**Self-driving road line marking robot**

**Who needs it and why**
- Our crews mark car parks, yards and side roads. Measuring out takes longer than painting.
- We want a robot that follows a digital plan and sprays the lines, with one attendant.

**The work**
- 100 mm lines, 0.4 mm wet, in water-based paint, at 0.5 m/s or more; one line or two at once
- 40 litres (60 kg) of paint on board
- Two lines 600 to 1100 mm apart; paint up to 150 mm outside the machine on either side
- Nozzle height set from 120 to 250 mm without tools
- Lines within 20 mm of the plan, with no tyre marks in them

**Driving and power**
- 1 m/s between jobs; 10 % slopes with full paint
- 48 V; two hours per charge at 1.3 kW average, from our 58 V, 20 A chargers

**Must fit**
- Our vans with tail lifts: at most 2.6 m long, 1.0 m wide, 1.7 m high and 280 kg empty
- Lashing hooks up to 20 mm thick
- Our stock of 0.019 in reversible airless tips (175 bar) and 1/4 in NPSM paint hoses

**Safety and surroundings**
- Detection of people and all stops to PL d, ISO 13849-1
- No paint pressure left after a stop
- 5 to 40 °C, rain and overspray; electronics to IP54

**Volume, cost and making**
- 40 a year, for our own fleet; our fitters also repair them
- Parts and labour below €25,000 each
- Built in our steel fabrication workshop. There is no money for press or injection tools, and our milling machine takes work up to 800 mm long.

---

**What a kilometre of line asks**

A 100 mm line, 0.4 mm wet, takes 0.04 l a metre, so 40 litres paint one kilometre. At 0.5 m/s two guns need 2.4 l/min. I budget 215 kg empty. Adding up the pieces points nearer 240 kg, so I size the structure for 300 kg with paint. A 10 % slope, a start at 0.5 m/s² and 2 % rolling resistance need 300 × (0.98 + 0.5) + 59 = 503 N. For shocks I double the weight, and I let a kerb hit a spray head with 300 N.

**Tyres ahead of the wet paint**

Lines 600 mm apart lie 300 mm from the centreline, just where tyres of a machine this wide run. Guns ahead of the wheels would have their lines driven over, so the guns trail at the rear. The price is that a heading error swings them sideways.

For steering I compare one driven axle with a steered wheel against two driven wheels. Both take two motors. At 45° of steer and 1 m of wheelbase, the first turns on a 1 m radius; the second turns on the spot between parking bays. I take two driven wheels, 300 mm in diameter on a 660 mm track, with castors 1 m ahead.

Each wheel needs 503 × 0.15 / 2 = 38 N m. A 400 W servo with a 1:40 reducer gives 1.27 × 40 × 0.9 = 46 N m, and 3000 rpm becomes 75 rpm, or 1.18 m/s. Gearmotors in line with the axle don't fit: the reducer seats are 204 mm apart, and two 150 mm servos alone need 300. Right-angle reducers lay the motors fore and aft and leave 32 mm between the two reducers for the suction hose.

The wheel could sit on the reducer's 20 mm shaft. With 150 kg on one wheel, 42 mm outside its bearing, and half that load sideways at the road, the moment is 63 + 113 = 176 N m. That is 224 MPa on 20 mm, reversing every turn. I give the wheel its own 25 mm C45 axle in two flange bearings, at 115 MPa, and a jaw coupling passes only torque. Fatigue at the axle's hub keyway, under the true wheel load, is still to be worked out. Both bearing seats and the reducer's seat are bored in one line after welding. The drive bracket is therefore a separate weldment that our milling machine can take; the 1.8 m chassis would not go on it.

Four wheels on a stiff frame would leave one hanging on uneven asphalt. The castors share a beam that rocks ±3° on a 20 mm pin, until it meets the rails. With half of 300 kg on the castors, doubled, the 40 × 50 × 3 tube carries 0.74 kN × 2 × 265 mm = 390 N m, about 70 MPa at the pivot hole.

**Heavy things low, between the wheels**

The battery and tank stand in a folded trough 185 mm above the road. A tank over the drive axle would have to stand on the rails, and its 333 mm would reach 678 mm, well above the 552 mm deck. Where it is, about 60 % of the paint's weight still rests on the drive wheels.

Two 40 × 40 × 2.5 S235 rails carry everything. The whole 300 kg placed midway gives each 368 N m, or 88 MPa; doubled, 176 MPa.

The covers could be moulded plastic, but the price and 40 sets a year don't pay for a mould per shape. They are folded from 1.5 and 2 mm DC01 sheet. The decks over battery and tank are 3 mm aluminium, because fitters lift them off. The tank is the exception: rotationally moulded HDPE, from one simple mould, has no seams for paint to dry in. It holds 44 litres and drains through a sump.

**One pump, and air that fails safe**

The tips set the pressure, so a bought piston pump feeds both guns. Its 25 mm bore and 32 mm stroke give 15.7 cm³ a turn; at 190 rpm that is 3.0 l/min. At 175 bar it takes 44 N m before friction, and the geared motor gives 50; if friction proves to take more than the difference, the motor must be larger. I expect about 1.4 l/min from each 0.019 in tip, so both guns run together at 0.58 m/s.

The gun needles could be electric. I choose air because one small compressor also holds the dump valve shut. When air is lost, springs close the guns and the paint pressure drains to the tank. Six bar on a 24 mm piston, less its 4 mm needle, gives about 260 N to open a gun.

**Heads set by hand**

Motors on the gun positions would add six axes for settings that change once a job. Each head has three slides with star knobs: 380 mm across, 90 mm fore and aft, 200 mm up. A 25 × 25 × 2 S355 tube slides in a 32 mm receiver. The left gun hangs 42 mm outside its arm, so a 300 N kerb hit at full reach is 300 × 427 = 128 N m, about 104 MPa in that tube. The upright is square, so the gun keeps its aim. Aluminium 6061 clamps join the slides. Paint hoses and air tubes leave through grommets under the rear corners, with their slack inside the side panels.

**Finding the line, and stopping**

One satellite antenna is on the deck and one on the mast, 1.25 m apart in plan. A 10 mm error between them is 0.46°, or 7 mm at a tip 0.85 m behind the axle. The mast also carries the camera, beacon and console.

Three stop buttons, a radio stop, a bumper edge and a laser scanner are wired to a safety relay. It cuts the contactor, the drives' torque and the air valves. The scanner looks under the skirts at 150 mm and covers 0.8 m ahead of the edge; stopping from full speed should take 0.4 m on the level. A 10 % descent takes 0.98 off the 1.74 m/s² of braking which that means, and the resulting 0.9 m is past the field, so the robot must drive slower downhill.

The power electronics sit in a sealed steel box under the front cover, on a 6 mm aluminium plate. The control electronics have their own aluminium box on the left ledge, where two knobs open it. Leads run along both sides of the bay, in ducts beside the battery and tank.

**Building and mending it**

The chassis is welded and powder coated first. Drive modules are built on the bench, raised from below and bolted from above, then the rocking beam is pinned in. Tank, battery, control box and pump deck drop in from above. Cables, decks, covers, mast and heads follow. For service, hoses and leads come off first. The battery and tank lift out once decks, deck bars and straps are off, and the pump deck comes out on four screws.

**Check against the brief**

- Line speed: 0.58 m/s with both guns, to be tested on the real tips. Above 0.62 m/s the pump can feed only one gun, with a larger tip.
- Paint: met, 44 litres; the 60 kg of 40 litres is in the 300 kg that I size for.
- Line spacing: met, 514 to 1274 mm for 600 to 1100. Outside the body: met, 259 mm left and 175 mm right for 150.
- Nozzle height: met, 100 to 300 mm for 120 to 250, by knobs.
- Accuracy of 20 mm: to be tested. No tyre marks: met when driving forwards. Before turning on the spot the robot must drive clear of the wet line, because the castors swing round 1 m from the axle.
- Travel speed: met, 1.18 m/s for 1. Slope: met, 38 of 46 N m, but the heads must be raised where a 10 % slope begins; at their lowest and fully back, the shields touch the road at a change of 4.5°.
- Supply: met, 48 V, with a socket for the 58 V, 20 A charger. Two hours: 48 × 60 / 1300 = 2.2 h, to be tested; two hours take 54 Ah, so a battery that has lost over a tenth must be replaced. With every unit at its rated draw, 55 A, it is only 65 minutes.
- Length 2.32 m with the heads fully back, width 0.86 m with the guns in, height 1.47 m, within 2.6, 1.0 and 1.7: met.
- Mass: about 240 kg of 280, to be weighed.
- Lashing: met, 25 mm openings for 20 mm hooks. Hoses: met, 1/4 in NPSM ports. Tips: 0.019 in, but whether the guards take our make is to be checked.
- PL d: missed behind and beside the robot, where neither scanner nor edge detects people, so the attendant must watch it reverse and turn. Before release, further PL d scanners must stop it for people behind it when it reverses, beside it when it turns, because its nose swings round 1.4 m from the axle, and in the path of the run-out heads when it drives or turns; their view past lowered heads has to be worked out, and they need a larger safety relay, as all six inputs are taken and the fields must change with the direction of travel. The model doesn't have these changes yet: it still has only the front scanner and the six-input relay. Ahead, the present scanner and edge are rated for it; the whole chain, with a radio stop that has no performance level yet and must be exchanged for one rated PL d, is to be calculated and validated. Pressure after a stop: to be tested.
- Workshop: milling met, the drive bracket measures at most 215 mm for 800. Axles, hubs and pins need a lathe; ask whether we have one.
- Heat and IP54: to be tested. The radio stop, lamps, air valves, pump motor, compressor and other electrical parts outside the boxes that are listed without an IP rating still need one. I expect the control box about 20 K above the air.
- €25,000: not costed. Folded covers, hand-set heads and a single pump serve it; the further scanners and the larger relay add to it.

Some weak spots stay open. The heads have no breakaway, so a hard kerb strike bends them; they need one. The bumper edge gives 45 mm of overtravel, too little at full speed without the scanner; it must be deeper, or the robot slower. Someone who steps in closer than 0.4 m could be struck hard, so the operating instructions must have the crew cone off the ground it works on and keep everyone out of its path; the crews haven't yet been asked if they can. The line sensor's bracket, 120 mm above the road, limits ramps to about 12° with the heads raised. Ramps above about 7° enter the scanner's field and stop the robot earlier, so it loads by tail lift. The van's bulkhead enters that field too, so the robot is pushed on and off the lift with its brakes lifted by hand, and they are set again before the lift moves.

design.py (build123d, millimetres) builds the pieces and their assembly, and ends with product, the parts list, where each made piece names the folder of its shop programs. Its other words: bodies: what moves as one, the first standing still; joins: how the copies of a body hold; joints: a tree, each at 0 in the pose drawn; stops: copies that meet at the end of a range; loops: pins that close a linkage; couples: gears, screws, belts and cables; rolls: how it runs on the floor; cables: drawn only; order: each copy with the way it comes from, and how far; show: about six seconds of the product at work; along: threaded on before the wire is fixed; yearly: how many are made in a year; spec: the ratings, loads, sizes and flows of such a product; drives: what moves each axis; tools: tool points with their payload. Part 1 of 5:

FILE: design.py
"""Self-driving road line marking robot. +x is its rear, -y its left side, z = 0 the road."""

import math
from collections import defaultdict, namedtuple
from contextlib import contextmanager

from build123d import *


LEFT, RIGHT = SIDES = (-1, 1)
Tube = namedtuple("Tube", "w h wall r")

# ---- Body
SKIRT_Y, SKIRT_Z = 420, 180  # lower edge of the side panels
LEAN = 9  # the sides lean inward
LEDGE_Z = 475
SKIN = 1.5  # white panels and bay walls
TAIL_T = 2  # yellow end
SEAM = 1  # gap between two covers
NOSE_Z, BROW_X = 405, -720  # the front slopes from NOSE_Z up to the ledge at BROW_X
DROP_X = 545  # the ledge falls from here to the yellow end
TAIL_X, TAIL_Z, STERN_Z = 785, 448, 420  # front and rear edge of the yellow top
CORNER_X, CORNER_IN = 874, 11  # bevelled rear corner
COAMING_X = 850  # rear edge of the open bay
TONGUE_X, TONGUE_Y = 812, (-40, 120)  # carries the radio stop and the stop button
HEM = 26  # lower flange of the side panels
HEM_SPANS = ((-890, -775), (-425, 855))  # left out where the castors swing

# ---- Chassis
RAIL = Tube(40, 40, 2.5, 4)
PIVOT_TUBE = Tube(60, 40, 2.5, 4)
RAIL_Y, RAIL_Z, RAIL_END = 250, 325, 890
RAIL_IN, RAIL_OUT = RAIL_Y - RAIL.w / 2, RAIL_Y + RAIL.w / 2
RAIL_LOW, RAIL_TOP = RAIL_Z - RAIL.h / 2, RAIL_Z + RAIL.h / 2
CROSS_X = 850  # front and rear cross tube
PLATE_T = 8  # end plates, lugs and hangers
PAD_T = 10  # plates that take the main bolts
END_PLATE_W = 50
NOSE_X, STERN_X = -(RAIL_END + PLATE_T + SKIN), RAIL_END + PLATE_T + TAIL_T
TROUGH_X, TROUGH_Z, TROUGH_T, TROUGH_LIP = (-430, 300), 185, 2, 15
FLOOR_Z = TROUGH_Z + TROUGH_T
BEARER, BEARER_X = Tube(20, 20, 2, 3), (-300, -120, 120)  # under battery and tank
THIN_PLATE_T, GUSSET_L = 6, 40  # webs and gussets
WALL_FLANGE = 52  # carries the ledge
LEDGE_SCREW_Y = 305
BULKHEAD_X, BULKHEAD_LOW = 228, 412
STAY_X, STAY_W, STAY_T = (-830, -380, 150, 820), 30, 3
HEM_SCREW_Y = 404
HANGER_Y, LASHING_AT, LASHING_D = 170, (830, 174), 25  # each hanger has a hole for a tow or lashing hook
EYE_AT, EYE_D, BIGHT_X = (857, 376), 30, 590  # the hoses' way out under the skirt, and the end of their slack

# ---- Running gear
AXLE_X, TRACK = 400, 660
TYRE_D, TYRE_W, RIM_D = 300, 80, 200
AXLE_Z = TYRE_D / 2
RATIO = 40
AXLE_D, COLLAR_D, AXLE_PLAY = 25, 32, 0.02
AXLE_KEY, REDUCER_KEY = (8, 7, 4), (6, 6, 3.5)  # DIN 6885: width, height, depth in the shaft
HUB_KEY_L, COUPLING_KEY_L = 32, 25
BEARING_A, BEARING_E, BEARING_G, BEARING_H = 115, 63.6, 7, 21  # UCFC205: diameter, bolt square, flange, housing
BEARING_SPIGOT, BEARING_SPIGOT_L = 70, 6  # UCFC205: centres the unit in its cheek
BEARING_I, BEARING_SEAT, BEARING_B, BEARING_BACK, BEARING_RIM = 10, 52, 34.1, -4.3, 33.7  # UC205 insert
SPIGOT_PLAY = 0.04  # h8 in H7: both cheeks and the reducer mount are bored in one line after welding
CHEEK_IN, CHEEK_OUT = RAIL_IN - PLATE_T, RAIL_OUT + PLATE_T  # the bearings' seats
CHEEK_W, CHEEK_TOP_W, CHEEK_T = 116, 140, 10
WEB_X, WEB_H = 40, 80
DRIVE_TOP_W = 160
DRIVE_TOP_Z = RAIL_LOW - PAD_T
DRIVE_BOLTS = ((-60, RAIL_Y), (60, RAIL_Y), (0, 200))
MOUNT_W, MOUNT_T, MOUNT_FACING, MOUNT_SEAT = 120, 9, 1, 64  # the reducer's mount is faced from 10, up to 64 above the axle
REDUCER_Y, REDUCER_A, REDUCER_L = 102, 86, 133  # output face, cube, input face
REDUCER_FLANGE, REDUCER_FLANGE_T, REDUCER_E = 116, 8, 98  # side, thickness, bolt square
REDUCER_SPIGOT, REDUCER_SHAFT = 60, 20
SERVO_A, SERVO_L, SERVO_SPIGOT, SERVO_PCD, SERVO_SHAFT = 60, 150, 50, 70, 14  # 60 mm servo flange
SERVO_Y = REDUCER_Y - REDUCER_A / 2
SERVO_PLUGS = ((60, -13), (128, 13))  # motor and brake; encoder
RELEASE_AT, RELEASE_L, RELEASE_T, RELEASE_BOSS, RELEASE_SWING = 111, 120, 5, 4, 30  # lever that lifts the brake by hand
COUPLING_D, COUPLING_HUB, COUPLING_GAP = 55, 30, 18  # size 24/28
COUPLING_Y = CHEEK_IN - BEARING_BACK - BEARING_B - COUPLING_HUB - COUPLING_GAP / 2
GUARD_L, GUARD_H, GUARD_RIM, GUARD_RIM_L = 110, 90, 57, 96  # two halves close round the coupling
GUARD_SCREW_Z, GUARD_TAP, GUARD_DRILL = 25, 8, 11
HUB_Y = CHEEK_OUT + BEARING_BACK + BEARING_B  # the hub bears on the outer bearing's inner ring
HUB_BOSS_D, HUB_FLANGE_D, HUB_PILOT_D = 45, 124, 56
HUB_BOSS_L, HUB_FLANGE_T, HUB_L = 14, 12, 38
WHEEL_PCD, DISC_T = 100, 3
DISC_Y = HUB_Y + HUB_BOSS_L + HUB_FLANGE_T
END_WASHER_D, END_WASHER_T = 40, 5
AXLE_ENDS = (COUPLING_Y + COUPLING_GAP / 2 + 1, HUB_Y + HUB_L - 1)
AXLE_COLLAR = (CHEEK_IN - BEARING_BACK + 1, CHEEK_OUT + BEARING_BACK)  # only the outer bearing locates the axle
AXLE_KEYWAYS = ((AXLE_ENDS[0] + 15, COUPLING_KEY_L), (HUB_Y + 18, HUB_KEY_L))  # middle, length
AXLE_TAP, AXLE_DRILL = 24, 30  # depths for the end screw

BEAM_X, CASTOR_Y, ROCK = -600, 265, 3
BEAM, BEAM_L = Tube(40, 50, 3, 5), 620
CASTOR_D, CASTOR_W, CASTOR_H, CASTOR_TRAIL = 200, 50, 235, 55
CASTOR_PLATE, CASTOR_HOLES, CASTOR_T, CASTOR_HUB = (140, 110), (105, 80), 4, 59
CASTOR_PAD_T = 6
BEAM_Z = CASTOR_H + CASTOR_PAD_T + BEAM.h / 2
PIVOT_D, PIVOT_PLAY, PIVOT_HEAD = 20, 0.04, (48, 5)
KEEPER_AT = 17.5  # a screw through the head keeps the pin from turning in the lugs
SLEEVE_D, SLEEVE_L, BUSH_D = 35, 56, 23
PIVOT_GRIP = PIVOT_TUBE.w + 2 * PLATE_T
CIRCLIP_AT = PIVOT_GRIP + 1  # from the pin's head, with room for the welded lugs
CIRCLIP_GROOVE, CIRCLIP_SLOT = 19, 1.3  # DIN 471, 20 x 1.2

# ---- Deck
DECK_X, DECK_SEAM_X, DECK_Z, DECK_T = -580, 65, 552, 3
DECK_Y = RAIL_OUT - 2  # the decks drop freely between the bay walls
DECK_LOW, DECK_SCREW_Y = 466, 251
DECK_SCREW_X, REAR_DECK_SCREW_X = (-440, -160, -30), (100, 190)
DECK_BAR, DECK_BAR_X, DECK_BAR_L = Tube(30, 20, 2, 3), (-345, DECK_SEAM_X), 520  # they come out for battery and tank
BRACKET_T, BRACKET_LOW = 3, 442  # the decks lie on brackets and lift off upward
HATCH_X, HATCH_Y, HATCH_LAP = (-420, 50), (10, 242), 26
HATCH_GASKET_T, SPACER_D, SPACER_L = 3, 10, 2  # the foam is squeezed by a third, down to the spacers
HATCH_Z = DECK_Z + SPACER_L
HATCH_SCREWS = [(x, y) for x in (HATCH_X[0] + 12, sum(HATCH_X) / 2, HATCH_X[1] - 12) for y in (HATCH_Y[0] + 12, HATCH_Y[1] - 12)]
FILLER_AT, STATUS_AT, MODEM_AT = (-78, 110), (-50, 198), (-280, 138)
AERIAL_AT, ANTENNA_AT, ISOLATOR_AT = (-472, -88), (-485, 190), (-523, 15)
STUD_HOLE, PANEL_HOLE = 16.5, 22.3  # for M16 studs and for 22 mm buttons
FITTING_T = 4  # flange of the bought fittings

# ---- Pale box
CASE_X, CASE_Y, CASE_H = (-520, 412), (-338, -274), 123
CASE_T, LID_LIP, LID_HOOK = 2, 28, 18  # front and lid are one hood, which hooks over the back by the lid's rear lip
CASE_TOP = LEDGE_Z + CASE_H
CASE_IN = CASE_Y[1] - CASE_T  # inner face of its back
CASE_FOOT = 6  # it stands on spacers, and the left panel slides out from under it
CASE_BACK_X, CASE_BACK_Z = (CASE_X[0] + 7, CASE_X[1] - 7), (LEDGE_Z - SKIN + CASE_FOOT, CASE_TOP - 6)
CASE_GASKET_T, CASE_GASKET_GAP, CASE_GASKET_W = 6, 4, 9  # the posts let the knobs squeeze the foam by a third
CASE_PORT_X, CASE_PORT_Z, CASE_PORT_D = (-480, -225, 30, 252), 523, 30  # cable ports, each over a foot
PORT_PITCH, THIN_LEAD, THICK_LEAD = 11, 5, 8  # four leads fill each port's grommet
LID_SCREW_X, LID_SCREW_Y = (-470, -190, 90, 370), -324
LATCH_X, LATCH_Z = (-262, 89), 492
GRIP_AT, GRIP = (-292, 533), (16, 32)  # y and z of a finger hole in each end of the hood; its size
MAIN_SWITCH_AT, WHIP_AT = (-16, 535), (-385, 545)
CASE_MID = 535  # height of the electronics
CASE_UNITS = {"Safety relay": (-400, 90, 80, 30), "RTK receiver": (165, 90, 75, 30), "Computer": (334, 100, 95, 42)}  # x, length, width, height
BOARD_X, BOARD_L, BOARD_W, BOARD_T, BOARD_HOLES, STANDOFF_L = -120, 140, 90, 1.6, (130, 80), 8
BOARD_PLUGS = {"link": (-60, 20), "relay": (-60, -19), "level": (60, 27), "lamp": (60, 18), "switch": (60, 0), "trunk": (60, -24), "computer": (20, 37)}
EAR, EAR_T = 14, 3  # mounting ears of the bought electronics

# ---- Battery, tank and control box
BATTERY_X, BATTERY = -300, (240, 400, 200)
TANK_X, TANK_W, TANK_H, TANK_WALL = (-160, 210), 410, 333, 5  # 44 litres
TANK_R, TANK_END_R, GROOVE_W, GROOVE_DEEP = 22, 12, 40, 6
RIB_Y, RIB_R = 70, 80  # two hollows stiffen each end
NECK_D, NECK_TOP, NECK_HOLE, NECK_GROMMET, NECK_GRIP = 90, 588, 80, 108, 2
TANK_TOP = FLOOR_Z + TANK_H
TANK_STRAP_X, STRAP_W, STRAP_T, STRAP_SPAN = (10, 140), 38, 3, 406
STRAP_PAD, STRAP_GAP = (30, 340, 10), 6.5  # foam under each strap, and what it is squeezed to
STRAP_SPACER = 3  # under each foot; picked from 0 to 6 to suit the height of the tank or battery
SUMP_AT, SUMP_D, SUMP_DEEP, OUTLET_D = (-50, -130), 100, 25, 26
OUTLET_Z, OUTLET_L, SUCTION_D = 144, 45, 19
COCK_AT, COCK_PAD, COCK_PAD_T, COCK_STUDS = (70, SUMP_AT[1]), 70, 4, ((-27, -27), (27, 27))  # under the trough
RETURN_X, RETURN_D, RETURN_L, LEVEL_AT, LEVEL_D = 182, 14, 26, (-78, -60), 20
RIVET_HEAD, MOUNT_H = 1.5, 20  # head of a rivet nut; height of a rubber mount
SHELF_Z = RAIL_TOP + RIVET_HEAD + MOUNT_H  # top of the rubber mounts
BOX_X, BOX_W, BOX_H, BOX_T = (-760, -520), 530, 66.5, 2
BOX_MOUNT_X = (-738, -542)
BOX_PLATE_T, BOX_LID_T, BOX_LID_LIP, BOX_LID_PLAY = 6, 1.5, 16, 2
LID_POST_L, LID_POST_NUT, BOX_GASKET_T = 60, 2.7, 6  # the posts let the lid squeeze the foam by 30%
BOX_PLATE_Z = SHELF_Z + BOX_T + BOX_PLATE_T
BOX_LID_Z = BOX_PLATE_Z + LID_POST_NUT + LID_POST_L  # underside of the lid
BOX_POSTS = [(x, y) for x in (-716, -602) for y in (-248, 248)]
BOX_UNIT_X, BOX_UNIT_L = -680, 110
BOX_UNITS = {"Servo drive": ((-198, 198), 76, 40), "Converter": ((-112,), 76, 40), "Fuse": ((-48,), 30, 40), "Contactor": ((5,), 50, 52), "Pump drive": ((92,), 100, 48)}  # y, width, height
BUSBAR_X, BUSBAR_L = -585, 430
GLAND_Z, GLAND_Y = 403, (-215, -180, -135, -95, -48, -14, 20, 92, 180, 215)
DUCT_X, DUCT_W, DUCT_Z = (-265, -25), 44, (358, 412)  # between the straps, whose bolts stay free
CHARGE_DUCT_X, CHARGE_DUCT_Z = (-200, 250), 390  # outside the left wall
CHARGE_PORT = (-360, 430)  # x and z of the charging lead's grommet in the left wall

# ---- Pump bay
BAY_X, BAY_W, BAY_T, BAY_MOUNT_X = (280, 674), 530, 6, (300, 654)
BAY_Z = SHELF_Z + BAY_T
PUMP_X, PUMP_Y, PUMP_H = 708, -10, 52  # the crank's centre
PUMP_FEET = [(x, y) for x in (-115, -48) for y in (-74, 74)]
STROKE, LINK_L = 32, 64
COMPRESSOR_AT, COMPRESSOR_FEET = (440, -185), (150, 100)
AIR_TANK_AT, AIR_TANK_FEET = (425, 205), (130, 96)
MANIFOLD_AT, MANIFOLD_FEET = (625, 160), 140
VALVES_AT, VALVE_PITCH, VALVE_BASE = (615, -175), 30, (48, 94, 22)  # left gun, right gun, dump valve
JUNCTION_AT, JUNCTION_SCREWS = (730, 405), 60  # on the left wall
RETURN_PORT, RETURN_PORT_D = (100, 531), 20  # y and z in the bulkhead
BOND_AT = (596, 423)  # x and z of the earthing screw in the right wall

# ---- Mast
POST, POST_Y, POST_L, RAKE = Tube(40, 40, 2, 4), 225, 980, 6
SOCKET, SOCKET_L = Tube(50, 50, 4, 6), 140
MAST_X, MAST_FOOT, MAST_BOLTS = 858, (64, 128), (36, 96)
MAST_Z = RAIL_TOP + PAD_T + PLATE_T
T_SCREW_UP = 110
BAND_X, BAND_Z, BAND_H, BAND_T = 520, 975, 50, 3
BAND_LIP, SHELF_T = 25, 2
BRACE, BRACE_LOW_X, BRACE_UP = Tube(20, 20, 2, 3), 545, 880
CONSOLE_X, VESA = 650, 75
STATION_AT, STATION, STATION_SCREWS = (630, -185), (120, 68, 53), 100  # stop and reset button beside the console
CAMERA_Y, BEACON_Y = -130, 140
MAST_DUCT_UP, MAST_DUCT_L = (270, 660), 260  # along the left post

# ---- Bumper and fittings
BUMPER_L, BUMPER_Z, BUFFER_D, BUFFER_L = 830, 215, 40, 40
EDGE_DEEP, EDGE_SCREW_Y, EDGE_LEAD_Y = 60, (-380, -140, 140, 380), -100  # safety edge on the bumper's face
SCANNER_Z, SCANNER, SCANNER_SCREWS = 205, (80, 60, 80), (56, 36)  # it hangs head down and scans under the skirts, 150 above the road
FRONT_STOP_AT = (-830, 320)
RADIO_STOP_AT, REAR_STOP_AT = (850, 0), (850, 85)
CHARGE_AT, EARTH_AT = (690, -325), (150, 200)
REFLECTOR, BROW_REFLECTOR_AT, SIDE_REFLECTOR_AT = (110, 26, 4), (-702, 290), (812, 200)
FRONT_SCREW_X, LEFT_SCREW_X, REAR_SCREW_X = -640, -550, 495
SENSOR_W, SENSOR_T, SENSOR_X, SENSOR_Z, SENSOR_SCREW_Z = 44, 3, 940, 120, 208
FITTING_PITCH = {"isolator": 76, "radio": 62, "charge": 62, "earth": 50, "sensor": 24}  # between the two screws of each

# ---- Spray heads
RECEIVER, RECEIVER_L, RECEIVER_Z = Tube(32, 32, 2, 3), 500, 160
HEAD_X = {LEFT: 885, RIGHT: 885 + RECEIVER.w}
SUPPORT, SUPPORT_L = Tube(25, 25, 2, 3), 498
SLIDE_PLAY, BUSH_L, BUSH_FLANGE, GLIDE_L = 0.1, 30, 2, 4  # the support runs in an acetal bush and on a glide at its end
REACH, TRAIL, LIFT = 380, 90, 200  # travel across, along and up
REACH_SET, TRAIL_SET = {LEFT: 250, RIGHT: 0}, {LEFT: 0, RIGHT: 70}
STOP_PIN_D, STOP_PIN_L, STOP_PIN_AT, SLOT_W, REACH_KNOB_AT = 6, 30, 478, 9, 45
SLOT_ENDS = (STOP_PIN_AT - BUSH_FLANGE - REACH - STOP_PIN_D / 2, STOP_PIN_AT + STOP_PIN_D)  # from the receiver's mouth
ARM_T, ARM_H, ARM_RISE, ARM_PAD, ARM_SHOULDER, ARM_L = 10, 20, 146, 34, 106, 246
CLAMP_L, CLAMP_H, CLAMP_Y, CLAMP_PLAY = 36, 36, (-64, 16), 0.4
UPRIGHT_W, UPRIGHT_PLAY, UPRIGHT_Y, PIN_D = 16, 0.2, 42, 5  # square, so that the gun keeps its aim
UPRIGHT_X = 2  # behind the cross clamp's middle, which leaves its front wall for the knob's thread
ARM_Z = RECEIVER_Z + ARM_RISE
ARM_PIN_X = ARM_SHOULDER + CLAMP_L + TRAIL + PIN_D / 2
FOOT_Z, FOOT_T = ARM_Z - CLAMP_H / 2 - LIFT, 5  # top of the gun foot, with the head lowered
UPRIGHT_PIN_Z = LIFT + CLAMP_H + PIN_D / 2
UPRIGHT_L = 250
GUN_D, GUN_X, GUN_UP, TIP_X, TIP_DOWN, NEEDLE_LIFT = 30, 82, 38, 30, 26, 3
GUN_CLAMP, GUN_SCREW_Y, PINCH_Z, SLIT = (24, 42, 67), 13, 60, 2
GUN_CLAMP_X = GUN_X - GUN_CLAMP[0] / 2
PAINT_PORT_Y, AIR_PORT_Y = -36, 28  # a swivel nut of 19 across flats turns beside the clamp
HOSE_SAG, AIR_BEND, AIR_DROP = 45, 20, 45  # the hoses pass under the support, the air tube under the cross clamp too
SHIELD_X, SHIELD_W, SHIELD_H, SHIELD_T = (46, 150), 90, 14, 2

# ---- Sleeves, welded into a tube and dressed flush where a bolt or stud would crush it
Sleeve = namedtuple("Sleeve", "d wall length")
RAIL_SLEEVE, BAR_SLEEVE = Sleeve(16, 2.5, RAIL.h), Sleeve(20, 1.5, POST.h)
POST_SLEEVE, BRACE_SLEEVE = Sleeve(12, 1.5, POST.h), Sleeve(12, 1.5, BRACE.h)
SLEEVE_PLAY = 0.2

# ---- Standard parts
CLEAR = {3: 3.4, 4: 4.5, 5: 5.5, 6: 6.6, 8: 9, 10: 11}
PITCH = {3: 0.5, 4: 0.7, 5: 0.8, 6: 1, 8: 1.25, 10: 1.5}
HEX_KEY = {3: 2.5, 4: 3, 5: 4, 6: 5, 8: 6, 10: 8}
CAP_HEAD = {3: 5.5, 4: 7, 5: 8.5, 6: 10, 8: 13, 10: 16}  # ISO 4762
BUTTON_HEAD = {4: 7.6, 5: 9.5, 6: 10.5, 8: 14}  # ISO 7380
FLANGE_HEAD = {6: (10, 6.6, 14.2), 8: (13, 8.1, 18), 10: (15, 9.2, 22.3)}  # DIN 6921: flats, height, flange
WELD_COLLAR_D, WELD_COLLAR_H, WELD_NUT_HOLE = 10.4, 0.9, 10.5  # DIN 929 M8: its collar centres it in the wall
CLINCH = {4: (5.4, 7.9, 2), 5: (6.4, 8.7, 2), 6: (8.7, 11, 4)}  # shank, body, height
RIVET_NUT = {6: (9, 13, 14, 6.5), 8: (11, 16, 16.5, 8)}  # body, head, length, thread
LOCK_NUT = {6: (10, 5.2, 7), 8: (13, 6.8, 9.2)}  # ISO 7040: flats, hexagon, height
STANDOFF_D, WASHER_T = 4.2, 1.6
STUD_D, SHORT_STUD, LONG_STUD = 16, 14, 52  # M16 x 1.5, with the lead through it

UP = (Align.CENTER, Align.CENTER, Align.MIN)
CUT = Mode.SUBTRACT
X, Y, Z = Vector(1, 0, 0), Vector(0, 1, 0), Vector(0, 0, 1)


# ---- Lines of the body
def tan(degrees):
    return math.tan(math.radians(degrees))


def flank(z):
    """Half the body's width at a height."""
    return SKIRT_Y - (z - SKIRT_Z) * tan(LEAN)


def crest(x):
    """Height of the body's top edge."""
    line = [(NOSE_X, NOSE_Z), (BROW_X, LEDGE_Z), (DROP_X, LEDGE_Z), (TAIL_X, TAIL_Z), (STERN_X, STERN_Z)]
    (x0, z0), (x1, z1) = next(pair for pair in zip(line, line[1:]) if x <= pair[1][0])
    return z0 + (z1 - z0) * (x - x0) / (x1 - x0)


def facing(point, way, across=None):
    """A place whose z axis points along way."""
    return Location(Plane(point, x_dir=across, z_dir=way))


def on_top(x, y, turn=0):
    """A place on the body's top face."""
    slope = crest(x + 1) - crest(x)
    return facing((x, y, crest(x)), (-slope, 0, 1), (1, 0, slope)) * Rot(0, 0, turn)


def on_side(x, z, side):
    """A place on a side panel."""
    return facing((x, side * flank(z), z), (0, side, tan(LEAN)), X)


def grid(dx, dy):
    return [(x, y) for x in (-dx / 2, dx / 2) for y in (-dy / 2, dy / 2)]


def pair(place, fitting):
    """Where a fitting's two screws go."""
    return [place * Pos(side * FITTING_PITCH[fitting] / 2, 0, 0) for side in SIDES]


def ears(length):
    return [side * (length + EAR) / 2 for side in SIDES]


MAST = Pos(MAST_X, 0, MAST_Z) * Rot(0, -RAKE, 0)
BAND_UP = (BAND_Z - MAST_Z) / math.cos(math.radians(RAKE))
BAND_BOLT_X = (MAST * Pos(0, 0, BAND_UP)).position.X
BRACE_LOW, BRACE_HIGH = Vector(BRACE_LOW_X, 0, BAND_Z), (MAST * Pos(0, 0, BRACE_UP)).position
POST_OUT = POST_Y + POST.w / 2
BAND_IN = POST_OUT + WASHER_T  # the band slides freely along the posts, and a washer fills each gap
CONSOLE_Z = BAND_Z - BAND_H / 2 + 6  # top of the shelf
SEATS = {
    "isolator": Pos(*ISOLATOR_AT, DECK_Z) * Rot(0, 0, 90),
    "radio": on_top(*RADIO_STOP_AT, 90),
    "charge": on_top(*CHARGE_AT),
    "earth": on_side(*EARTH_AT, LEFT),
    "sensor": facing((STERN_X, 0, SENSOR_SCREW_Z), X, Y),
}
LEDGE_SCREW_X = {LEFT: (FRONT_SCREW_X, LEFT_SCREW_X, REAR_SCREW_X), RIGHT: (FRONT_SCREW_X, *CASE_PORT_X, REAR_SCREW_X)}


# ---- Features
def block(xs, ys, zs, mode=Mode.ADD):
    with Locations((sum(xs) / 2, sum(ys) / 2, sum(zs) / 2)):
        Box(abs(xs[1] - xs[0]), abs(ys[1] - ys[0]), abs(zs[1] - zs[0]), mode=mode)


def both(size):
    return (-size / 2, size / 2)


def boss(points, way, d, length, mode=Mode.ADD):
    with Locations(*[facing(point, way) for point in points]):
        Cylinder(d / 2, length, align=UP, mode=mode)


def holes(points, way, d, depth):
    boss(points, way, d, depth, CUT)


def blind_holes(points, way, thread, tapped, drilled):
    """A thread, with the tap drill's hole and point below it."""
    core = (thread - PITCH[thread]) / 2
    for point in points:
        turned([(0, 0), (thread / 2, 0), (thread / 2, tapped), (core, tapped), (core, drilled), (0, drilled + core / tan(59))], facing(point, way), CUT)


def turned(profile, place=Location(), mode=Mode.ADD):
    """Revolves a profile of (radius, height) about a place's z axis."""
    with BuildSketch(Plane(place * Plane.XZ.location)) as section:
        Polygon(*profile, align=None)
    revolve(section.sketch, Axis(place), mode=mode)


def slab(w, h, r, zs, plane=Plane.XY, at=(0, 0), mode=Mode.ADD):
    """A rounded rectangle on a plane, from one height to another."""
    with BuildSketch(plane.offset(zs[0])) as outline:
        with Locations(at):
            RectangleRounded(w, h, r)
    extrude(outline.sketch, zs[1] - zs[0], dir=plane.z_dir, mode=mode)


def profile(corners, t, r=0, plane=Plane.XY, mode=Mode.ADD):
    with BuildSketch(plane) as outline:
        Polygon(*corners, align=None)
        if r:
            fillet(outline.vertices(), r)
    extrude(outline.sketch, t, dir=plane.z_dir, mode=mode)


def hexagon(flats, zs, place=Location(), mode=Mode.ADD):
    with BuildSketch(Plane(place).offset(zs[0])) as outline:
        RegularPolygon(flats / 2, 6, major_radius=False)
    extrude(outline.sketch, zs[1] - zs[0], mode=mode)


def tubing(tube, ends, plane=Plane.YZ):
    """A length of rectangular tube, along x unless another plane is given."""
    slab(tube.w, tube.h, tube.r, ends, plane)
    slab(tube.w - 2 * tube.wall, tube.h - 2 * tube.wall, tube.r - tube.wall, ends, plane, mode=CUT)


def keyway(key, shaft, ends):
    """A hub's keyway along z, toward +x."""
    block((0, shaft / 2 - key[2] + key[1] + 0.3), both(key[0]), ends, CUT)


# Sheet metal is given by the sharp corners of one skin; the metal lies on the +z side of each face's plane.
Sheet = namedtuple("Sheet", "plane t r")


def flat_on(plane, corners):
    return [tuple(plane.to_local_coords(Vector(corner)))[:2] for corner in corners]


def middle(corners):
    return sum(map(Vector, corners), Vector()) / len(corners)


def web(corners, inward, t, r=None):
    """The face that stays flat on the brake."""
    plane = Plane(middle(corners), z_dir=inward)
    profile(flat_on(plane, corners), t, plane=plane)
    return Sheet(plane, t, r or t)


def flange(parent, corners, relief=False, inset=(0, 0)):
    """Folds a face from its parent along its first two corners. relief: a notch beside each end; inset: how far the bend keeps from each end."""
    plane, t, r = parent
    a, b, c = map(Vector, corners[:3])
    along, width = (b - a).normalized(), (b - a).length
    if plane.z_dir.cross(along).dot(a - plane.origin) < 0:
        a, along, inset = b, -along, inset[::-1]
    edge = Plane(a, along, plane.z_dir)
    angle = math.degrees(math.atan2((c - a).dot(edge.z_dir), (c - a).dot(edge.y_dir)))
    centre = r + t if angle > 0 else -r
    setback = abs(centre * tan(angle / 2))
    notches = [(0, width, setback), (-t, 0, setback + t / 2), (width, width + t, setback + t / 2)] if relief else [(-setback, width + setback, setback)]
    for x0, x1, deep in notches:
        profile([(x0, -deep), (x1, -deep), (x1, 0.5), (x0, 0.5)], t, plane=edge, mode=CUT)
    with BuildSketch(Plane(a - edge.y_dir * setback, along, -edge.y_dir)) as section:
        with Locations((inset[0], 0)):
            Rectangle(width - sum(inset), t, align=Align.MIN)
    axis = Axis(a - edge.y_dir * setback + edge.z_dir * centre, along if angle > 0 else -along)
    revolve(section.sketch, axis, abs(angle))
    face = Plane(a, along, edge.z_dir.rotate(Axis((0, 0, 0), along), angle))
    with BuildSketch(face) as outline:
        Polygon(*flat_on(face, corners), align=None)
        Rectangle(4 * width, 2 * setback, mode=CUT)
    extrude(outline.sketch, t, dir=face.z_dir)
    return Sheet(Plane(middle(corners), along, face.z_dir), t, r)


def strip(line, xs, inward, t, r=None, base=0):
    """A strip of even width along x, folded to a line of (y, z) corners; face number base stays flat."""
    def face(a, b):
        return [(xs[0], *line[a]), (xs[1], *line[a]), (xs[1], *line[b]), (xs[0], *line[b])]

    faces = {base: web(face(base, base + 1), inward, t, r)}
    for k in range(base + 1, len(line) - 1):
        faces[k] = flange(faces[k - 1], face(k, k + 1))
    for k in range(base - 1, -1, -1):
        faces[k] = flange(faces[k + 1], face(k + 1, k))
    return faces


def tray(xs, ys, z, rims, t):
    """A rectangle at height z with rims folded up or down to the heights given for its edges: -x, +x, -y, +y."""
    # Where a tray is a box or its lid, the corners are filled with sealant after coating
    floor = web([(xs[0], ys[0], z), (xs[1], ys[0], z), (xs[1], ys[1], z), (xs[0], ys[1], z)], Z * (next(h for h in rims if h) - z), t)
    faces, gap = [floor], t + 0.2
    for x, y in [(x, y) for x, end in zip(xs, rims[:2]) for y, side in zip(ys, rims[2:]) if end and side]:
        block((x - gap - 2 * t, x + gap + 2 * t), (y - gap - 2 * t, y + gap + 2 * t), (z - t, z + t), CUT)  # corner relief
    for k, height in enumerate(rims):
        meets = [bool(h) for h in (rims[2:] if k < 2 else rims[:2])]
        a, b = (ys if k < 2 else xs)[0] + gap * meets[0], (ys if k < 2 else xs)[1] - gap * meets[1]
        ends = [(xs[k], a), (xs[k], b)] if k < 2 else [(a, ys[k - 2]), (b, ys[k - 2])]
        faces.append(height and flange(floor, [(*ends[0], z), (*ends[1], z), (*ends[1], height), (*ends[0], height)], inset=[2 * t * m for m in meets]))
    return faces


def punch(sheet, points, d):
    """Round holes through one face, at points or places that lie on or over it."""
    spots = flat_on(sheet.plane, [getattr(point, "position", point) for point in points])
    holes([sheet.plane.from_local_coords((*spot, -0.1)) for spot in spots], sheet.plane.z_dir, d, sheet.t + 0.2)


# ---- Chassis pieces
def make_rail():
    with BuildPart() as rail:
        tubing(RAIL, (-RAIL_END, RAIL_END))
        holes([(x, 0, RAIL.h / 2) for x in (BATTERY_X, *TANK_STRAP_X)], -Z, RIVET_NUT[6][0], RAIL.h / 2)
        holes([(x, 0, RAIL.h / 2) for x in (*BOX_MOUNT_X, *BAY_MOUNT_X)], -Z, RIVET_NUT[8][0], RAIL.h / 2)
        holes([(AXLE_X + x, 0, RAIL.h / 2) for x, y in DRIVE_BOLTS if y == RAIL_Y], -Z, RAIL_SLEEVE.d + SLEEVE_PLAY, RAIL.h)
    return rail.part


def make_cross_tube():
    with BuildPart() as tube:
        tubing(RAIL, (-RAIL_IN, RAIL_IN))
        holes([(0, 0, -RAIL.h / 2)], Z, 6, RAIL.h / 2)  # vent
    return tube.part


def make_axle_tube():
    with BuildPart() as tube:
        tubing(RAIL, (-RAIL_IN, RAIL_IN))
        holes([(side * y, 0, RAIL.h / 2) for x, y in DRIVE_BOLTS if y < RAIL_IN for side in SIDES], -Z, RAIL_SLEEVE.d + SLEEVE_PLAY, RAIL.h)
    return tube.part


def make_pivot_tube():
    with BuildPart() as tube:
        tubing(PIVOT_TUBE, (-RAIL_IN, RAIL_IN))
        holes([(RAIL_IN / 2, 0, -PIVOT_TUBE.h / 2)], Z, 6, PIVOT_TUBE.h / 2)  # vent
    return tube.part


def crush_sleeve(size):
    Cylinder(size.d / 2, size.length)
    Hole(size.d / 2 - size.wall)


def make_rail_sleeve():
    with BuildPart() as sleeve:
        crush_sleeve(RAIL_SLEEVE)
    return sleeve.part


def make_pivot_lug():
    top = RAIL_TOP - 10 - BEAM_Z
    with BuildPart() as lug:
        profile([(-45, top), (-24, -24), (24, -24), (45, top)], PLATE_T, 10)
        holes([(0, 0, 0)], Z, PIVOT_D, PLATE_T)
        holes([(0, KEEPER_AT, 0)], Z, 6, PLATE_T)
    return lug.part


def make_end_plate():
    with BuildPart() as plate:
        low, high = BUMPER_Z - 20 - RAIL_Z, RAIL.h / 2
        slab(END_PLATE_W, high - low, 4, (0, PLATE_T), at=(0, (low + high) / 2))
        holes([(0, 0, 0), (0, BUMPER_Z - RAIL_Z, 0)], Z, 8, PLATE_T)
    return plate.part


def make_gusset():
    """Behind a front end plate, which the bumper pushes on."""
    low = BUMPER_Z + 13 - RAIL_LOW
    with BuildPart() as gusset:
        profile([(0, 0), (0, low), (6, low), (GUSSET_L, -6), (GUSSET_L, 0)], THIN_PLATE_T, plane=Plane.XY.offset(-THIN_PLATE_T / 2))
    return gusset.part


def make_floor_bearer():
    with BuildPart() as bearer:
        tubing(BEARER, both(2 * RAIL_IN - 12))
    return bearer.part


def make_trough():
    with BuildPart() as trough:
        lip, wall = TROUGH_Z + TROUGH_LIP, RAIL_Z + 8
        floor, *_ = tray(TROUGH_X, (-RAIL_IN, RAIL_IN), TROUGH_Z, (lip, lip, wall, wall), TROUGH_T)
        punch(floor, [(TROUGH_X[1] - 40, side * 190, TROUGH_Z) for side in SIDES], 12)  # drains
        punch(floor, [(*SUMP_AT, TROUGH_Z)], SUMP_D + 8)
        punch(floor, [(COCK_AT[0] + x, COCK_AT[1] + y, TROUGH_Z) for x, y in COCK_STUDS], 6)
    return trough.part


def bay_wall(side):
    y, top, low = side * RAIL_OUT, LEDGE_Z - SKIN, RAIL_Z - 8
    front, knee, rear = BROW_X + 10, DROP_X - 10, TAIL_X - 5
    wall = web([(front, y, low), (rear, y, low), (rear, y, crest(rear) - 2), (DROP_X, y, top - 0.5), (knee, y, top), (front, y, top)], Y * side, SKIN)
    out = y + side * WALL_FLANGE
    shelf = flange(wall, [(front, y, top), (knee, y, top), (knee, out, top), (front, out, top)], relief=True)
    punch(shelf, [(x, side * LEDGE_SCREW_Y, top) for x in LEDGE_SCREW_X[side]], CLINCH[6][0])
    return wall, shelf


def make_left_wall():
    with BuildPart() as part:
        wall, shelf = bay_wall(LEFT)
        punch(shelf, [(x, -LEDGE_SCREW_Y, LEDGE_Z) for x in CASE_PORT_X], CLEAR[6] + 0.4)
        punch(wall, [(CHARGE_PORT[0], 0, CHARGE_PORT[1])], 20)
        punch(wall, [(JUNCTION_AT[0] + x, 0, JUNCTION_AT[1]) for x in both(JUNCTION_SCREWS)], CLEAR[5])
    return part.part


def make_right_wall():
    with BuildPart() as part:
        wall, _ = bay_wall(RIGHT)
        punch(wall, [(BOND_AT[0], 0, BOND_AT[1])], CLINCH[6][0])
    return part.part


def make_deck_bracket():
    """Its screw is on the z axis, and the wall lies toward +y."""
    back, inner, outer, wall = -16, -12, 10, RAIL_OUT - DECK_SCREW_Y
    low, step = [z - DECK_Z + DECK_T for z in (BRACKET_LOW, DECK_LOW - 4)]
    with BuildPart() as bracket:
        leg = web([(back, y, z) for y, z in ((inner, 0), (inner, low), (wall, low), (wall, step), (outer, step + 3), (outer, 0))], X, BRACKET_T)
        tab = flange(leg, [(back, inner, 0), (back, outer, 0), (11, outer, 0), (11, inner, 0)])
        punch(tab, [(0, 0, 0)], CLINCH[6][0])
    return bracket.part


def make_deck_bar():
    with BuildPart() as bar:
        tubing(DECK_BAR, both(DECK_BAR_L))
        holes([(side * DECK_SCREW_Y, 0, 0) for side in SIDES], -Z, CLEAR[6] + 0.4, DECK_BAR.h / 2)
        holes([(side * DECK_SCREW_Y, 0, 0) for side in SIDES], Z, 12, DECK_BAR.h / 2)  # the screws go in here
    return bar.part


def make_scanner_mount():
    """Its origin is the middle of the scanner's back."""
    low, high = 3 - SCANNER[1] / 2, RAIL_Z + 8 - SCANNER_Z
    with BuildPart() as mount:
        slab(SCANNER[0], high - low, 4, (0, THIN_PLATE_T), at=(0, (low + high) / 2))
        holes([(*at, 0) for at in grid(*SCANNER_SCREWS)], Z, CLEAR[5], THIN_PLATE_T)
    return mount.part


def make_bulkhead():
    top, narrow, step = DECK_Z - DECK_T, RAIL_OUT - 3 * DECK_T, LEDGE_Z - 5
    half = [(RAIL_OUT, BULKHEAD_LOW), (RAIL_OUT, step), (narrow, top - 10), (narrow, top)]
    with BuildPart() as bulkhead:
        wall = web([(BULKHEAD_X, y, z) for y, z in half] + [(BULKHEAD_X, -y, z) for y, z in half[::-1]], -X, SKIN)
        flange(wall, [(BULKHEAD_X, -narrow, top), (BULKHEAD_X, narrow, top), (BULKHEAD_X - 14, narrow, top), (BULKHEAD_X - 14, -narrow, top)])
        punch(wall, [(BULKHEAD_X, *RETURN_PORT)], RETURN_PORT_D)
    return bulkhead.part


def make_panel_stay():
    high, low = RAIL_LOW - STAY_T, SKIRT_Z + SKIN
    with BuildPart() as stay:
        faces = strip([(RAIL_IN, high), (RAIL_OUT + 2, high), (HEM_SCREW_Y - 24, low), (HEM_SCREW_Y + 10, low)], both(STAY_W), Z, STAY_T, 4)
        punch(faces[2], [(0, HEM_SCREW_Y, low)], CLINCH[6][0])
    return stay.part


def make_hose_eye():
    """It lies on the foot of the last panel stay."""
    with BuildPart() as eye:
        profile([(-52, 9), (-21, 9), (-21, -21), (20, -21), (20, 36), (-28, 36), (-28, 19), (-52, 19)], STAY_T, 2, Plane.XY.offset(-STAY_T / 2))
        Hole(EYE_D / 2)
    return eye.part


def make_mast_pad():
    with BuildPart() as pad:
        slab(*MAST_FOOT, 6, (0, PAD_T))
        holes([(*at, 0) for at in grid(*MAST_BOLTS)], Z, 8, PAD_T)
    return pad.part


def make_hanger():
    front, seat, (x, z) = HEAD_X[LEFT] - RECEIVER.w / 2, RECEIVER_Z + RECEIVER.h / 2, LASHING_AT
    with BuildPart() as hanger:
        profile([(CROSS_X - 18, RAIL_LOW), (x - 25, z + 12), (x - 25, z - 12), (x - 12, z - 25), (front, z - 25), (front, seat),
                 (front + 24, seat), (front + 24, seat + 30), (CROSS_X + 18, RAIL_LOW)], PLATE_T)
        holes([(x, z, 0)], Z, LASHING_D, PLATE_T)
    return hanger.part


def make_receiver():
    """Its mouth is at x = 0."""
    with BuildPart() as receiver:
        tubing(RECEIVER, (0, RECEIVER_L))
        holes([(REACH_KNOB_AT, 0, 0)], Y, WELD_NUT_HOLE, RECEIVER.w / 2)
        with BuildSketch():  # for the stop pin
            with Locations((sum(SLOT_ENDS) / 2, 0)):
                SlotOverall(SLOT_ENDS[1] - SLOT_ENDS[0], SLOT_W)
        extrude(amount=-RECEIVER.h, mode=CUT)
    return receiver.part


# ---- Drive module pieces
def make_drive_top():
    with BuildPart() as top:
        ends = (REDUCER_Y - 8, CHEEK_OUT + 8)
        slab(DRIVE_TOP_W, ends[1] - ends[0], 8, (0, PAD_T), at=(0, sum(ends) / 2))
        holes([(*at, 0) for at in DRIVE_BOLTS], Z, 10, PAD_T)
    return top.part


def make_drive_cheek(bore=BEARING_SPIGOT):
    top, low = DRIVE_TOP_Z - AXLE_Z, CHEEK_W / 2
    with BuildPart() as cheek:
        with BuildSketch() as outline:
            Polygon((-low, -low), (low, -low), (CHEEK_TOP_W / 2, top), (-CHEEK_TOP_W / 2, top), align=None)
            fillet(outline.vertices().group_by(Axis.Y)[0], 14)
            Circle(bore / 2, mode=CUT)
        extrude(amount=CHEEK_T)
        holes([(*at, 0) for at in grid(BEARING_E, BEARING_E)], Z, 10, CHEEK_T)
    return cheek.part


def make_drive_web():
    with BuildPart() as plate:
        block(both(CHEEK_OUT - CHEEK_IN - 2 * CHEEK_T), (-WEB_H, 0), (0, THIN_PLATE_T))
    return plate.part


GUARD_SCREWS = [(x, y, MOUNT_T / 2) for x, y in grid(MOUNT_W, 2 * GUARD_SCREW_Z)]


def reducer_plate(bore):
    """The reducer's seat will be z = 0."""
    top, half, t = DRIVE_TOP_Z - AXLE_Z, MOUNT_W / 2, MOUNT_T + MOUNT_FACING
    with BuildPart() as plate:
        with BuildSketch(Plane.XY.offset(-MOUNT_FACING)) as outline:
            Polygon((-half, -half), (half, -half), (half, top), (-half, top), align=None)
            fillet(outline.vertices().group_by(Axis.Y)[0], 6)
            Circle(bore / 2, mode=CUT)
            with Locations((0, (half + top) / 2)):
                RectangleRounded(64, 50, 12, mode=CUT)
        extrude(amount=t)
        holes([(*at, -MOUNT_FACING) for at in grid(BEARING_E, BEARING_E)], Z, 12, t)  # for the key of the inner bearing's screws
        holes([(*at, -MOUNT_FACING) for at in grid(REDUCER_E, REDUCER_E)], Z, 8, t)
    return plate.part


def make_reducer_mount():
    with BuildPart() as mount:
        add(reducer_plate(REDUCER_SPIGOT))
        block(both(MOUNT_W), (-MOUNT_W / 2, MOUNT_SEAT), (-MOUNT_FACING, 0), CUT)
        for at in GUARD_SCREWS:
            blind_holes([at], X * -at[0], 4, GUARD_TAP, GUARD_DRILL)
    return mount.part


def make_coupling_guard():
    """Its x axis is the axle. With the rear half off, the gearmotor draws back far enough to change the spider."""
    wall, tip, start = MOUNT_W / 2, MOUNT_W / 2 - GUARD_RIM, GUARD_L - GUARD_RIM_L
    with BuildPart() as guard:
        face = web([(-2, wall, -GUARD_H / 2), (GUARD_L, wall, -GUARD_H / 2), (GUARD_L, wall, GUARD_H / 2), (-2, wall, GUARD_H / 2)], Y, SKIN)
        for z in both(GUARD_H):
            flange(face, [(start, wall, z), (GUARD_L, wall, z), (GUARD_L, tip, z), (start, tip, z)], relief=True)
        punch(face, [(MOUNT_T / 2, 0, z) for z in both(2 * GUARD_SCREW_Z)], CLEAR[4])
    return guard.part


def axle_profile():
    """Radius and height, from the coupling's end."""
    r, (a, b), (c, d) = (AXLE_D - AXLE_PLAY) / 2, AXLE_ENDS, AXLE_COLLAR
    collar = COLLAR_D / 2
    return [(r - 1, a), (r, a + 1), (r, c), (collar - 0.5, c), (collar, c + 0.5), (collar, d - 0.5), (collar - 0.5, d), (r, d), (r, b - 1), (r - 1, b)]


def make_axle():
    with BuildPart() as axle:
        turned([(0, AXLE_ENDS[0]), *axle_profile(), (0, AXLE_ENDS[1])])
        blind_holes([(0, 0, AXLE_ENDS[1])], -Z, 10, AXLE_TAP, AXLE_DRILL)
        with BuildSketch(Plane.YZ.offset(AXLE_D / 2 - AXLE_KEY[2])):
            for z, length in AXLE_KEYWAYS:
                with Locations((0, z)):
                    SlotOverall(length, AXLE_KEY[0], rotation=90)
        extrude(amount=AXLE_D, mode=CUT)
    return axle.part


def hub_profile():
    """Radius and height of the outside, from the bearing's end."""
    boss_r, flange_r, pilot_r, face = HUB_BOSS_D / 2, HUB_FLANGE_D / 2, HUB_PILOT_D / 2, HUB_BOSS_L + HUB_FLANGE_T
    return [(BEARING_RIM / 2, 0), (boss_r, 4), (boss_r, HUB_BOSS_L), (flange_r - 1, HUB_BOSS_L), (flange_r, HUB_BOSS_L + 1), (flange_r, face - 1),
            (flange_r - 1, face), (pilot_r, face), (pilot_r, HUB_L - 1), (pilot_r - 1, HUB_L)]


WHEEL_BOLTS = grid(WHEEL_PCD / math.sqrt(2), WHEEL_PCD / math.sqrt(2))


def make_hub():
    r = AXLE_D / 2
    with BuildPart() as hub:
        turned([(r, 0.5), (r + 0.5, 0), *hub_profile(), (r + 0.5, HUB_L), (r, HUB_L - 0.5)])
        keyway(AXLE_KEY, AXLE_D, (0, HUB_L))
        holes([(*at, HUB_BOSS_L) for at in WHEEL_BOLTS], Z, 10, HUB_FLANGE_T)
    return hub.part


def make_end_washer():
    with BuildPart() as washer:
        Cylinder(END_WASHER_D / 2, END_WASHER_T, align=UP)
        Hole(CLEAR[10] / 2)
    return washer.part


# ---- Rocking beam pieces
def make_beam():
    with BuildPart() as beam:
        tubing(BEAM, both(BEAM_L))
        holes([(0, -BEAM.w / 2, 0)], Y, SLEEVE_D + SLEEVE_PLAY, BEAM.w)
    return beam.part


def make_castor_pad():
    with BuildPart() as pad:
        slab(*CASTOR_PLATE, 10, (0, CASTOR_PAD_T))
        holes([(*at, 0) for at in grid(*CASTOR_HOLES)], Z, CLEAR[10], CASTOR_PAD_T)
    return pad.part


def make_pivot_sleeve():
    with BuildPart() as sleeve:
        Cylinder(SLEEVE_D / 2, SLEEVE_L)
        Hole(BUSH_D / 2)
        chamfer(sleeve.edges().filter_by(GeomType.CIRCLE), 0.5)
    return sleeve.part


PIVOT_PIN_L = CIRCLIP_AT + 6


def make_pivot_pin():
    r, groove, (head_d, head_t) = (PIVOT_D - PIVOT_PLAY) / 2, CIRCLIP_GROOVE / 2, PIVOT_HEAD
    with BuildPart() as pin:
        turned([(0, -head_t), (head_d / 2 - 1, -head_t), (head_d / 2, 1 - head_t), (head_d / 2, 0), (r, 0), (r, CIRCLIP_AT), (groove, CIRCLIP_AT),
                (groove, CIRCLIP_AT + CIRCLIP_SLOT), (r, CIRCLIP_AT + CIRCLIP_SLOT), (r, PIVOT_PIN_L - 1), (r - 1, PIVOT_PIN_L), (0, PIVOT_PIN_L)])
        holes([(KEEPER_AT, 0, 0)], -Z, CLEAR[6], head_t)
    return pin.part

# ---- Covers
def side_panel(side):
    def skin(x, z):
        return (x, side * flank(z), z)

    def ledge(x0, x1):
        return [skin(x0, crest(x0)), skin(x1, crest(x1)), (x1, side * RAIL_OUT, crest(x1)), (x0, side * RAIL_OUT, crest(x0))]

    front, rear, under = NOSE_X + SKIN + SEAM, TAIL_X - SEAM, TAIL_T + SEAM
    outline = [(front, SKIRT_Z), (CORNER_X, SKIRT_Z), (CORNER_X, crest(CORNER_X) - 4), (rear, TAIL_Z - 4), (rear, crest(rear)), (DROP_X, LEDGE_Z),
               (DECK_X, LEDGE_Z), (DECK_X, LEDGE_Z - under), (BROW_X, LEDGE_Z - under), (front, crest(front) - under)]
    face = web([skin(*corner) for corner in outline], (0, -side, -tan(LEAN)), SKIN)
    level = flange(face, ledge(DECK_X, DROP_X - 2 * SEAM))
    falling = flange(face, ledge(DROP_X + SEAM, rear))
    punch(level, [(x, side * LEDGE_SCREW_Y, LEDGE_Z) for x in LEDGE_SCREW_X[side][1:]], CLEAR[6] + 0.4)
    for x0, x1 in HEM_SPANS:
        inner = side * (SKIRT_Y - HEM)
        hem = flange(face, [skin(x0, SKIRT_Z), skin(x1, SKIRT_Z), (x1, inner, SKIRT_Z), (x0, inner, SKIRT_Z)], relief=True)
        punch(hem, [(x, side * HEM_SCREW_Y, SKIRT_Z) for x in STAY_X if x0 < x < x1], CLEAR[6] + 0.4)
    end, top = STERN_X - TAIL_T - SEAM, crest(CORNER_X) - 4
    flange(face, [skin(CORNER_X, SKIRT_Z), skin(CORNER_X, top), (end, side * (flank(top - 6) - CORNER_IN), top - 6), (end, side * (SKIRT_Y - CORNER_IN), SKIRT_Z)])
    return face, level, falling


def make_left_panel():
    with BuildPart() as panel:
        face, ledge, falling = side_panel(LEFT)
        for x in CASE_PORT_X:  # open inward, round the pale box's feet
            punch(ledge, [(x, -LEDGE_SCREW_Y, LEDGE_Z)], 18)
            block((x - 9, x + 9), (-LEDGE_SCREW_Y, -RAIL_OUT), (LEDGE_Z - SKIN, LEDGE_Z), CUT)
        punch(face, pair(SEATS["earth"], "earth"), CLINCH[5][0])
        punch(falling, pair(SEATS["charge"], "charge"), CLINCH[5][0])
        punch(falling, [SEATS["charge"]], 37)
    return panel.part


def make_right_panel():
    with BuildPart() as panel:
        side_panel(RIGHT)
    return panel.part


def make_front_panel():
    def between(a, b):
        (x0, z0), (x1, z1) = a, b
        return [(x0, -flank(z0), z0), (x0, flank(z0), z0), (x1, flank(z1), z1), (x1, -flank(z1), z1)]

    nose, brow = (NOSE_X, NOSE_Z), (BROW_X, LEDGE_Z)
    with BuildPart() as panel:
        face = web(between(nose, (NOSE_X, SKIRT_Z)), X, SKIN)
        slope = flange(face, between(nose, brow))
        top = flange(slope, between(brow, (DECK_X - SEAM, LEDGE_Z)))
        for y in both(2 * RAIL_Y):
            punch(face, [(NOSE_X, y, RAIL_Z)], CLEAR[8])
        for y, d in ((-RAIL_Y, BUFFER_D + 2), (RAIL_Y, BUFFER_D + 2), (EDGE_LEAD_Y, 20)):  # open downward, so that the panel lifts off behind the bumper
            punch(face, [(NOSE_X, y, BUMPER_Z)], d)
            block((NOSE_X, NOSE_X + SKIN), [y + dy for dy in both(d)], (SKIRT_Z, BUMPER_Z), CUT)
        punch(slope, [on_top(*FRONT_STOP_AT)], PANEL_HOLE)
        punch(top, [(FRONT_SCREW_X, side * LEDGE_SCREW_Y, LEDGE_Z) for side in SIDES], CLEAR[6] + 0.4)
    return panel.part


def make_yellow_end():
    top_y, low_y = flank(STERN_Z) - CORNER_IN + 2, SKIRT_Y - CORNER_IN + 2
    notch_x = MAST_X - (STERN_Z - MAST_Z) * tan(RAKE) + SOCKET.w / 2 + 2
    notch_in, notch_out = POST_Y - SOCKET.w / 2 - 2, POST_Y + SOCKET.w / 2 + 2
    half = [(STERN_X, top_y), (CORNER_X, flank(crest(CORNER_X))), (TAIL_X, flank(TAIL_Z)), (TAIL_X, notch_out), (notch_x, notch_out), (notch_x, notch_in), (COAMING_X, notch_in)]
    tongue = [(COAMING_X, TONGUE_Y[1] + 10), (TONGUE_X, TONGUE_Y[1]), (TONGUE_X, TONGUE_Y[0]), (COAMING_X, TONGUE_Y[0] - 10)]
    plan = [(STERN_X, -top_y), *half, *tongue, *[(x, -y) for x, y in half[:0:-1]]]
    with BuildPart() as cover:
        face = web([(STERN_X, -low_y, SKIRT_Z), (STERN_X, low_y, SKIRT_Z), (STERN_X, top_y, STERN_Z), (STERN_X, -top_y, STERN_Z)], -X, TAIL_T)
        top = flange(face, [(x, y, crest(x)) for x, y in plan])
        punch(face, [(STERN_X, side * RAIL_Y, z) for side in SIDES for z in (RAIL_Z, BUMPER_Z)], CLEAR[8])
        punch(face, pair(SEATS["sensor"], "sensor"), CLINCH[5][0])
        punch(top, pair(SEATS["radio"], "radio"), CLINCH[5][0])
        punch(top, [SEATS["radio"]], 12)
        punch(top, [on_top(*REAR_STOP_AT)], PANEL_HOLE)
    return cover.part


HATCH_SIZE = (HATCH_X[1] - HATCH_X[0], HATCH_Y[1] - HATCH_Y[0])
HATCH_AT = (sum(HATCH_X) / 2, sum(HATCH_Y) / 2)


def hatch_opening(zs):
    slab(HATCH_SIZE[0] - 2 * HATCH_LAP, HATCH_SIZE[1] - 2 * HATCH_LAP, 12, zs, at=HATCH_AT, mode=CUT)


def deck_seats(xs):
    return [Pos(x, side * DECK_SCREW_Y, DECK_Z) * Rot(0, 0, 90 - 90 * side) for side in SIDES for x in xs]


def make_deck():
    with BuildPart() as deck:
        top, _, _, left, _ = tray((DECK_X, DECK_SEAM_X - SEAM), (-DECK_Y, DECK_Y), DECK_Z, (LEDGE_Z - 5, None, DECK_LOW, DECK_LOW), DECK_T)
        hatch_opening((DECK_Z - DECK_T, DECK_Z))
        punch(top, [(*at, DECK_Z) for at in HATCH_SCREWS] + pair(SEATS["isolator"], "isolator"), CLINCH[5][0])
        punch(top, [(*at, DECK_Z) for at in (AERIAL_AT, ANTENNA_AT)], STUD_HOLE)
        punch(top, [SEATS["isolator"]], 52)
        punch(top, deck_seats(DECK_SCREW_X), CLEAR[6] + 0.4)
        for x in CASE_PORT_X[:-1]:  # open downward, so that the deck lifts off the cables
            punch(left, [(x, 0, CASE_PORT_Z)], CASE_PORT_D + 2)
            block([x + dx for dx in both(CASE_PORT_D + 2)], (-DECK_Y, DECK_T - DECK_Y), (DECK_LOW, CASE_PORT_Z), CUT)
    return deck.part


def make_rear_deck():
    front, rear, lip = DECK_SEAM_X + SEAM, BULKHEAD_X + DECK_T + 4, DECK_Z - 16
    with BuildPart() as deck:
        top = web([(front, -DECK_Y, DECK_Z), (rear, -DECK_Y, DECK_Z), (rear, DECK_Y, DECK_Z), (front, DECK_Y, DECK_Z)], -Z, DECK_T)
        for y in (-DECK_Y, DECK_Y):  # the sides reach down inside the bay walls, ahead of the bulkhead
            outline = [(front, DECK_Z), (rear - 10, DECK_Z), (rear - 10, DECK_LOW), (front, DECK_LOW)]
            flange(top, [(x, y, z) for x, z in outline])
        punch(top, deck_seats(REAR_DECK_SCREW_X), CLEAR[6] + 0.4)
        inner = DECK_Y - 2 * DECK_T
        flange(top, [(rear, -inner, DECK_Z), (rear, inner, DECK_Z), (rear, inner, lip), (rear, -inner, lip)])
    return deck.part


def make_hatch():
    with BuildPart() as hatch:
        slab(*HATCH_SIZE, 10, (0, DECK_T), at=HATCH_AT)
        holes([(*at, 0) for at in HATCH_SCREWS], Z, CLEAR[5], DECK_T)
        holes([(*at, 0) for at in (STATUS_AT, MODEM_AT)], Z, STUD_HOLE, DECK_T)
        holes([(*FILLER_AT, 0)], Z, NECK_GROMMET, DECK_T)
    return hatch.part


def make_hatch_gasket():
    with BuildPart() as gasket:
        slab(*HATCH_SIZE, 10, (0, HATCH_GASKET_T), at=HATCH_AT)
        hatch_opening((0, HATCH_GASKET_T))
        holes([(*at, 0) for at in HATCH_SCREWS], Z, SPACER_D + 0.5, HATCH_GASKET_T)
    return gasket.part


def make_bumper():
    with BuildPart() as bumper:
        tubing(POST, both(BUMPER_L))
        holes([(side * RAIL_Y, 0, -POST.h / 2) for side in SIDES], Z, CLEAR[8], POST.h / 2)
        holes([(side * RAIL_Y, 0, 0) for side in SIDES], Z, 18, POST.h / 2)  # the screws go in here
        holes([(y, 0, 0) for y in EDGE_SCREW_Y], Z, CLEAR[6], POST.h / 2)
        holes([(y, 0, 0) for y in EDGE_SCREW_Y], -Z, 14, POST.h / 2)  # and the safety edge's here
        holes([(EDGE_LEAD_Y, 0, -POST.h / 2)], Z, 16, POST.h)
    return bumper.part


# ---- Pale box
def make_case_back():
    """A sealed tray, drawn lying on its back; its y is the robot's height."""
    deep = CASE_Y[1] - CASE_Y[0] - CASE_T - CASE_GASKET_GAP
    with BuildPart() as case:
        back, _, _, floor, _ = tray(CASE_BACK_X, CASE_BACK_Z, 0, [deep] * 4, CASE_T)
        punch(back, [(x, CASE_PORT_Z, 0) for x in CASE_PORT_X], CASE_PORT_D)
        punch(back, [(x + ear, CASE_MID, 0) for x, length, *_ in CASE_UNITS.values() for ear in ears(length)], CLINCH[4][0])
        punch(back, [(BOARD_X + x, CASE_MID + z, 0) for x, z in grid(*BOARD_HOLES)], STANDOFF_D)
        punch(back, [(x, LATCH_Z, 0) for x in LATCH_X], 5)
        punch(floor, [(x, 0, CASE_Y[1] + LEDGE_SCREW_Y) for x in CASE_PORT_X], 6)
    return case.part


def make_case_front():
    """Drawn lying on its flanges; its y is the robot's height."""
    deep = CASE_Y[0] - CASE_Y[1] + 2
    with BuildPart() as cover:
        face, _, _, _, top = tray(CASE_X, (LEDGE_Z + 2, CASE_TOP), 0, (deep, deep, None, -24), CASE_T)
        punch(face, [(x, LATCH_Z, 0) for x in LATCH_X], CLEAR[5])
        punch(face, [(*MAIN_SWITCH_AT, 0)], PANEL_HOLE)
        punch(face, [(*WHIP_AT, 0)], STUD_HOLE)
        punch(top, [(x, 0, CASE_Y[0] - LID_SCREW_Y) for x in LID_SCREW_X], CLINCH[5][0])
        slab(GRIP[1], GRIP[0], 7, CASE_X, Plane.YZ, (GRIP_AT[1], CASE_Y[0] - GRIP_AT[0]), CUT)
    return cover.part


def make_case_lid():
    out, top = CASE_T + 0.5, CASE_TOP + CASE_T
    with BuildPart() as lid:
        face, *_ = tray((CASE_X[0] - out, CASE_X[1] + out), (CASE_Y[0] - out, CASE_Y[1] + CASE_T), top, [top - LID_LIP] * 3 + [top - LID_HOOK], CASE_T)
        punch(face, [(x, LID_SCREW_Y, top) for x in LID_SCREW_X], CLEAR[5])
    return lid.part
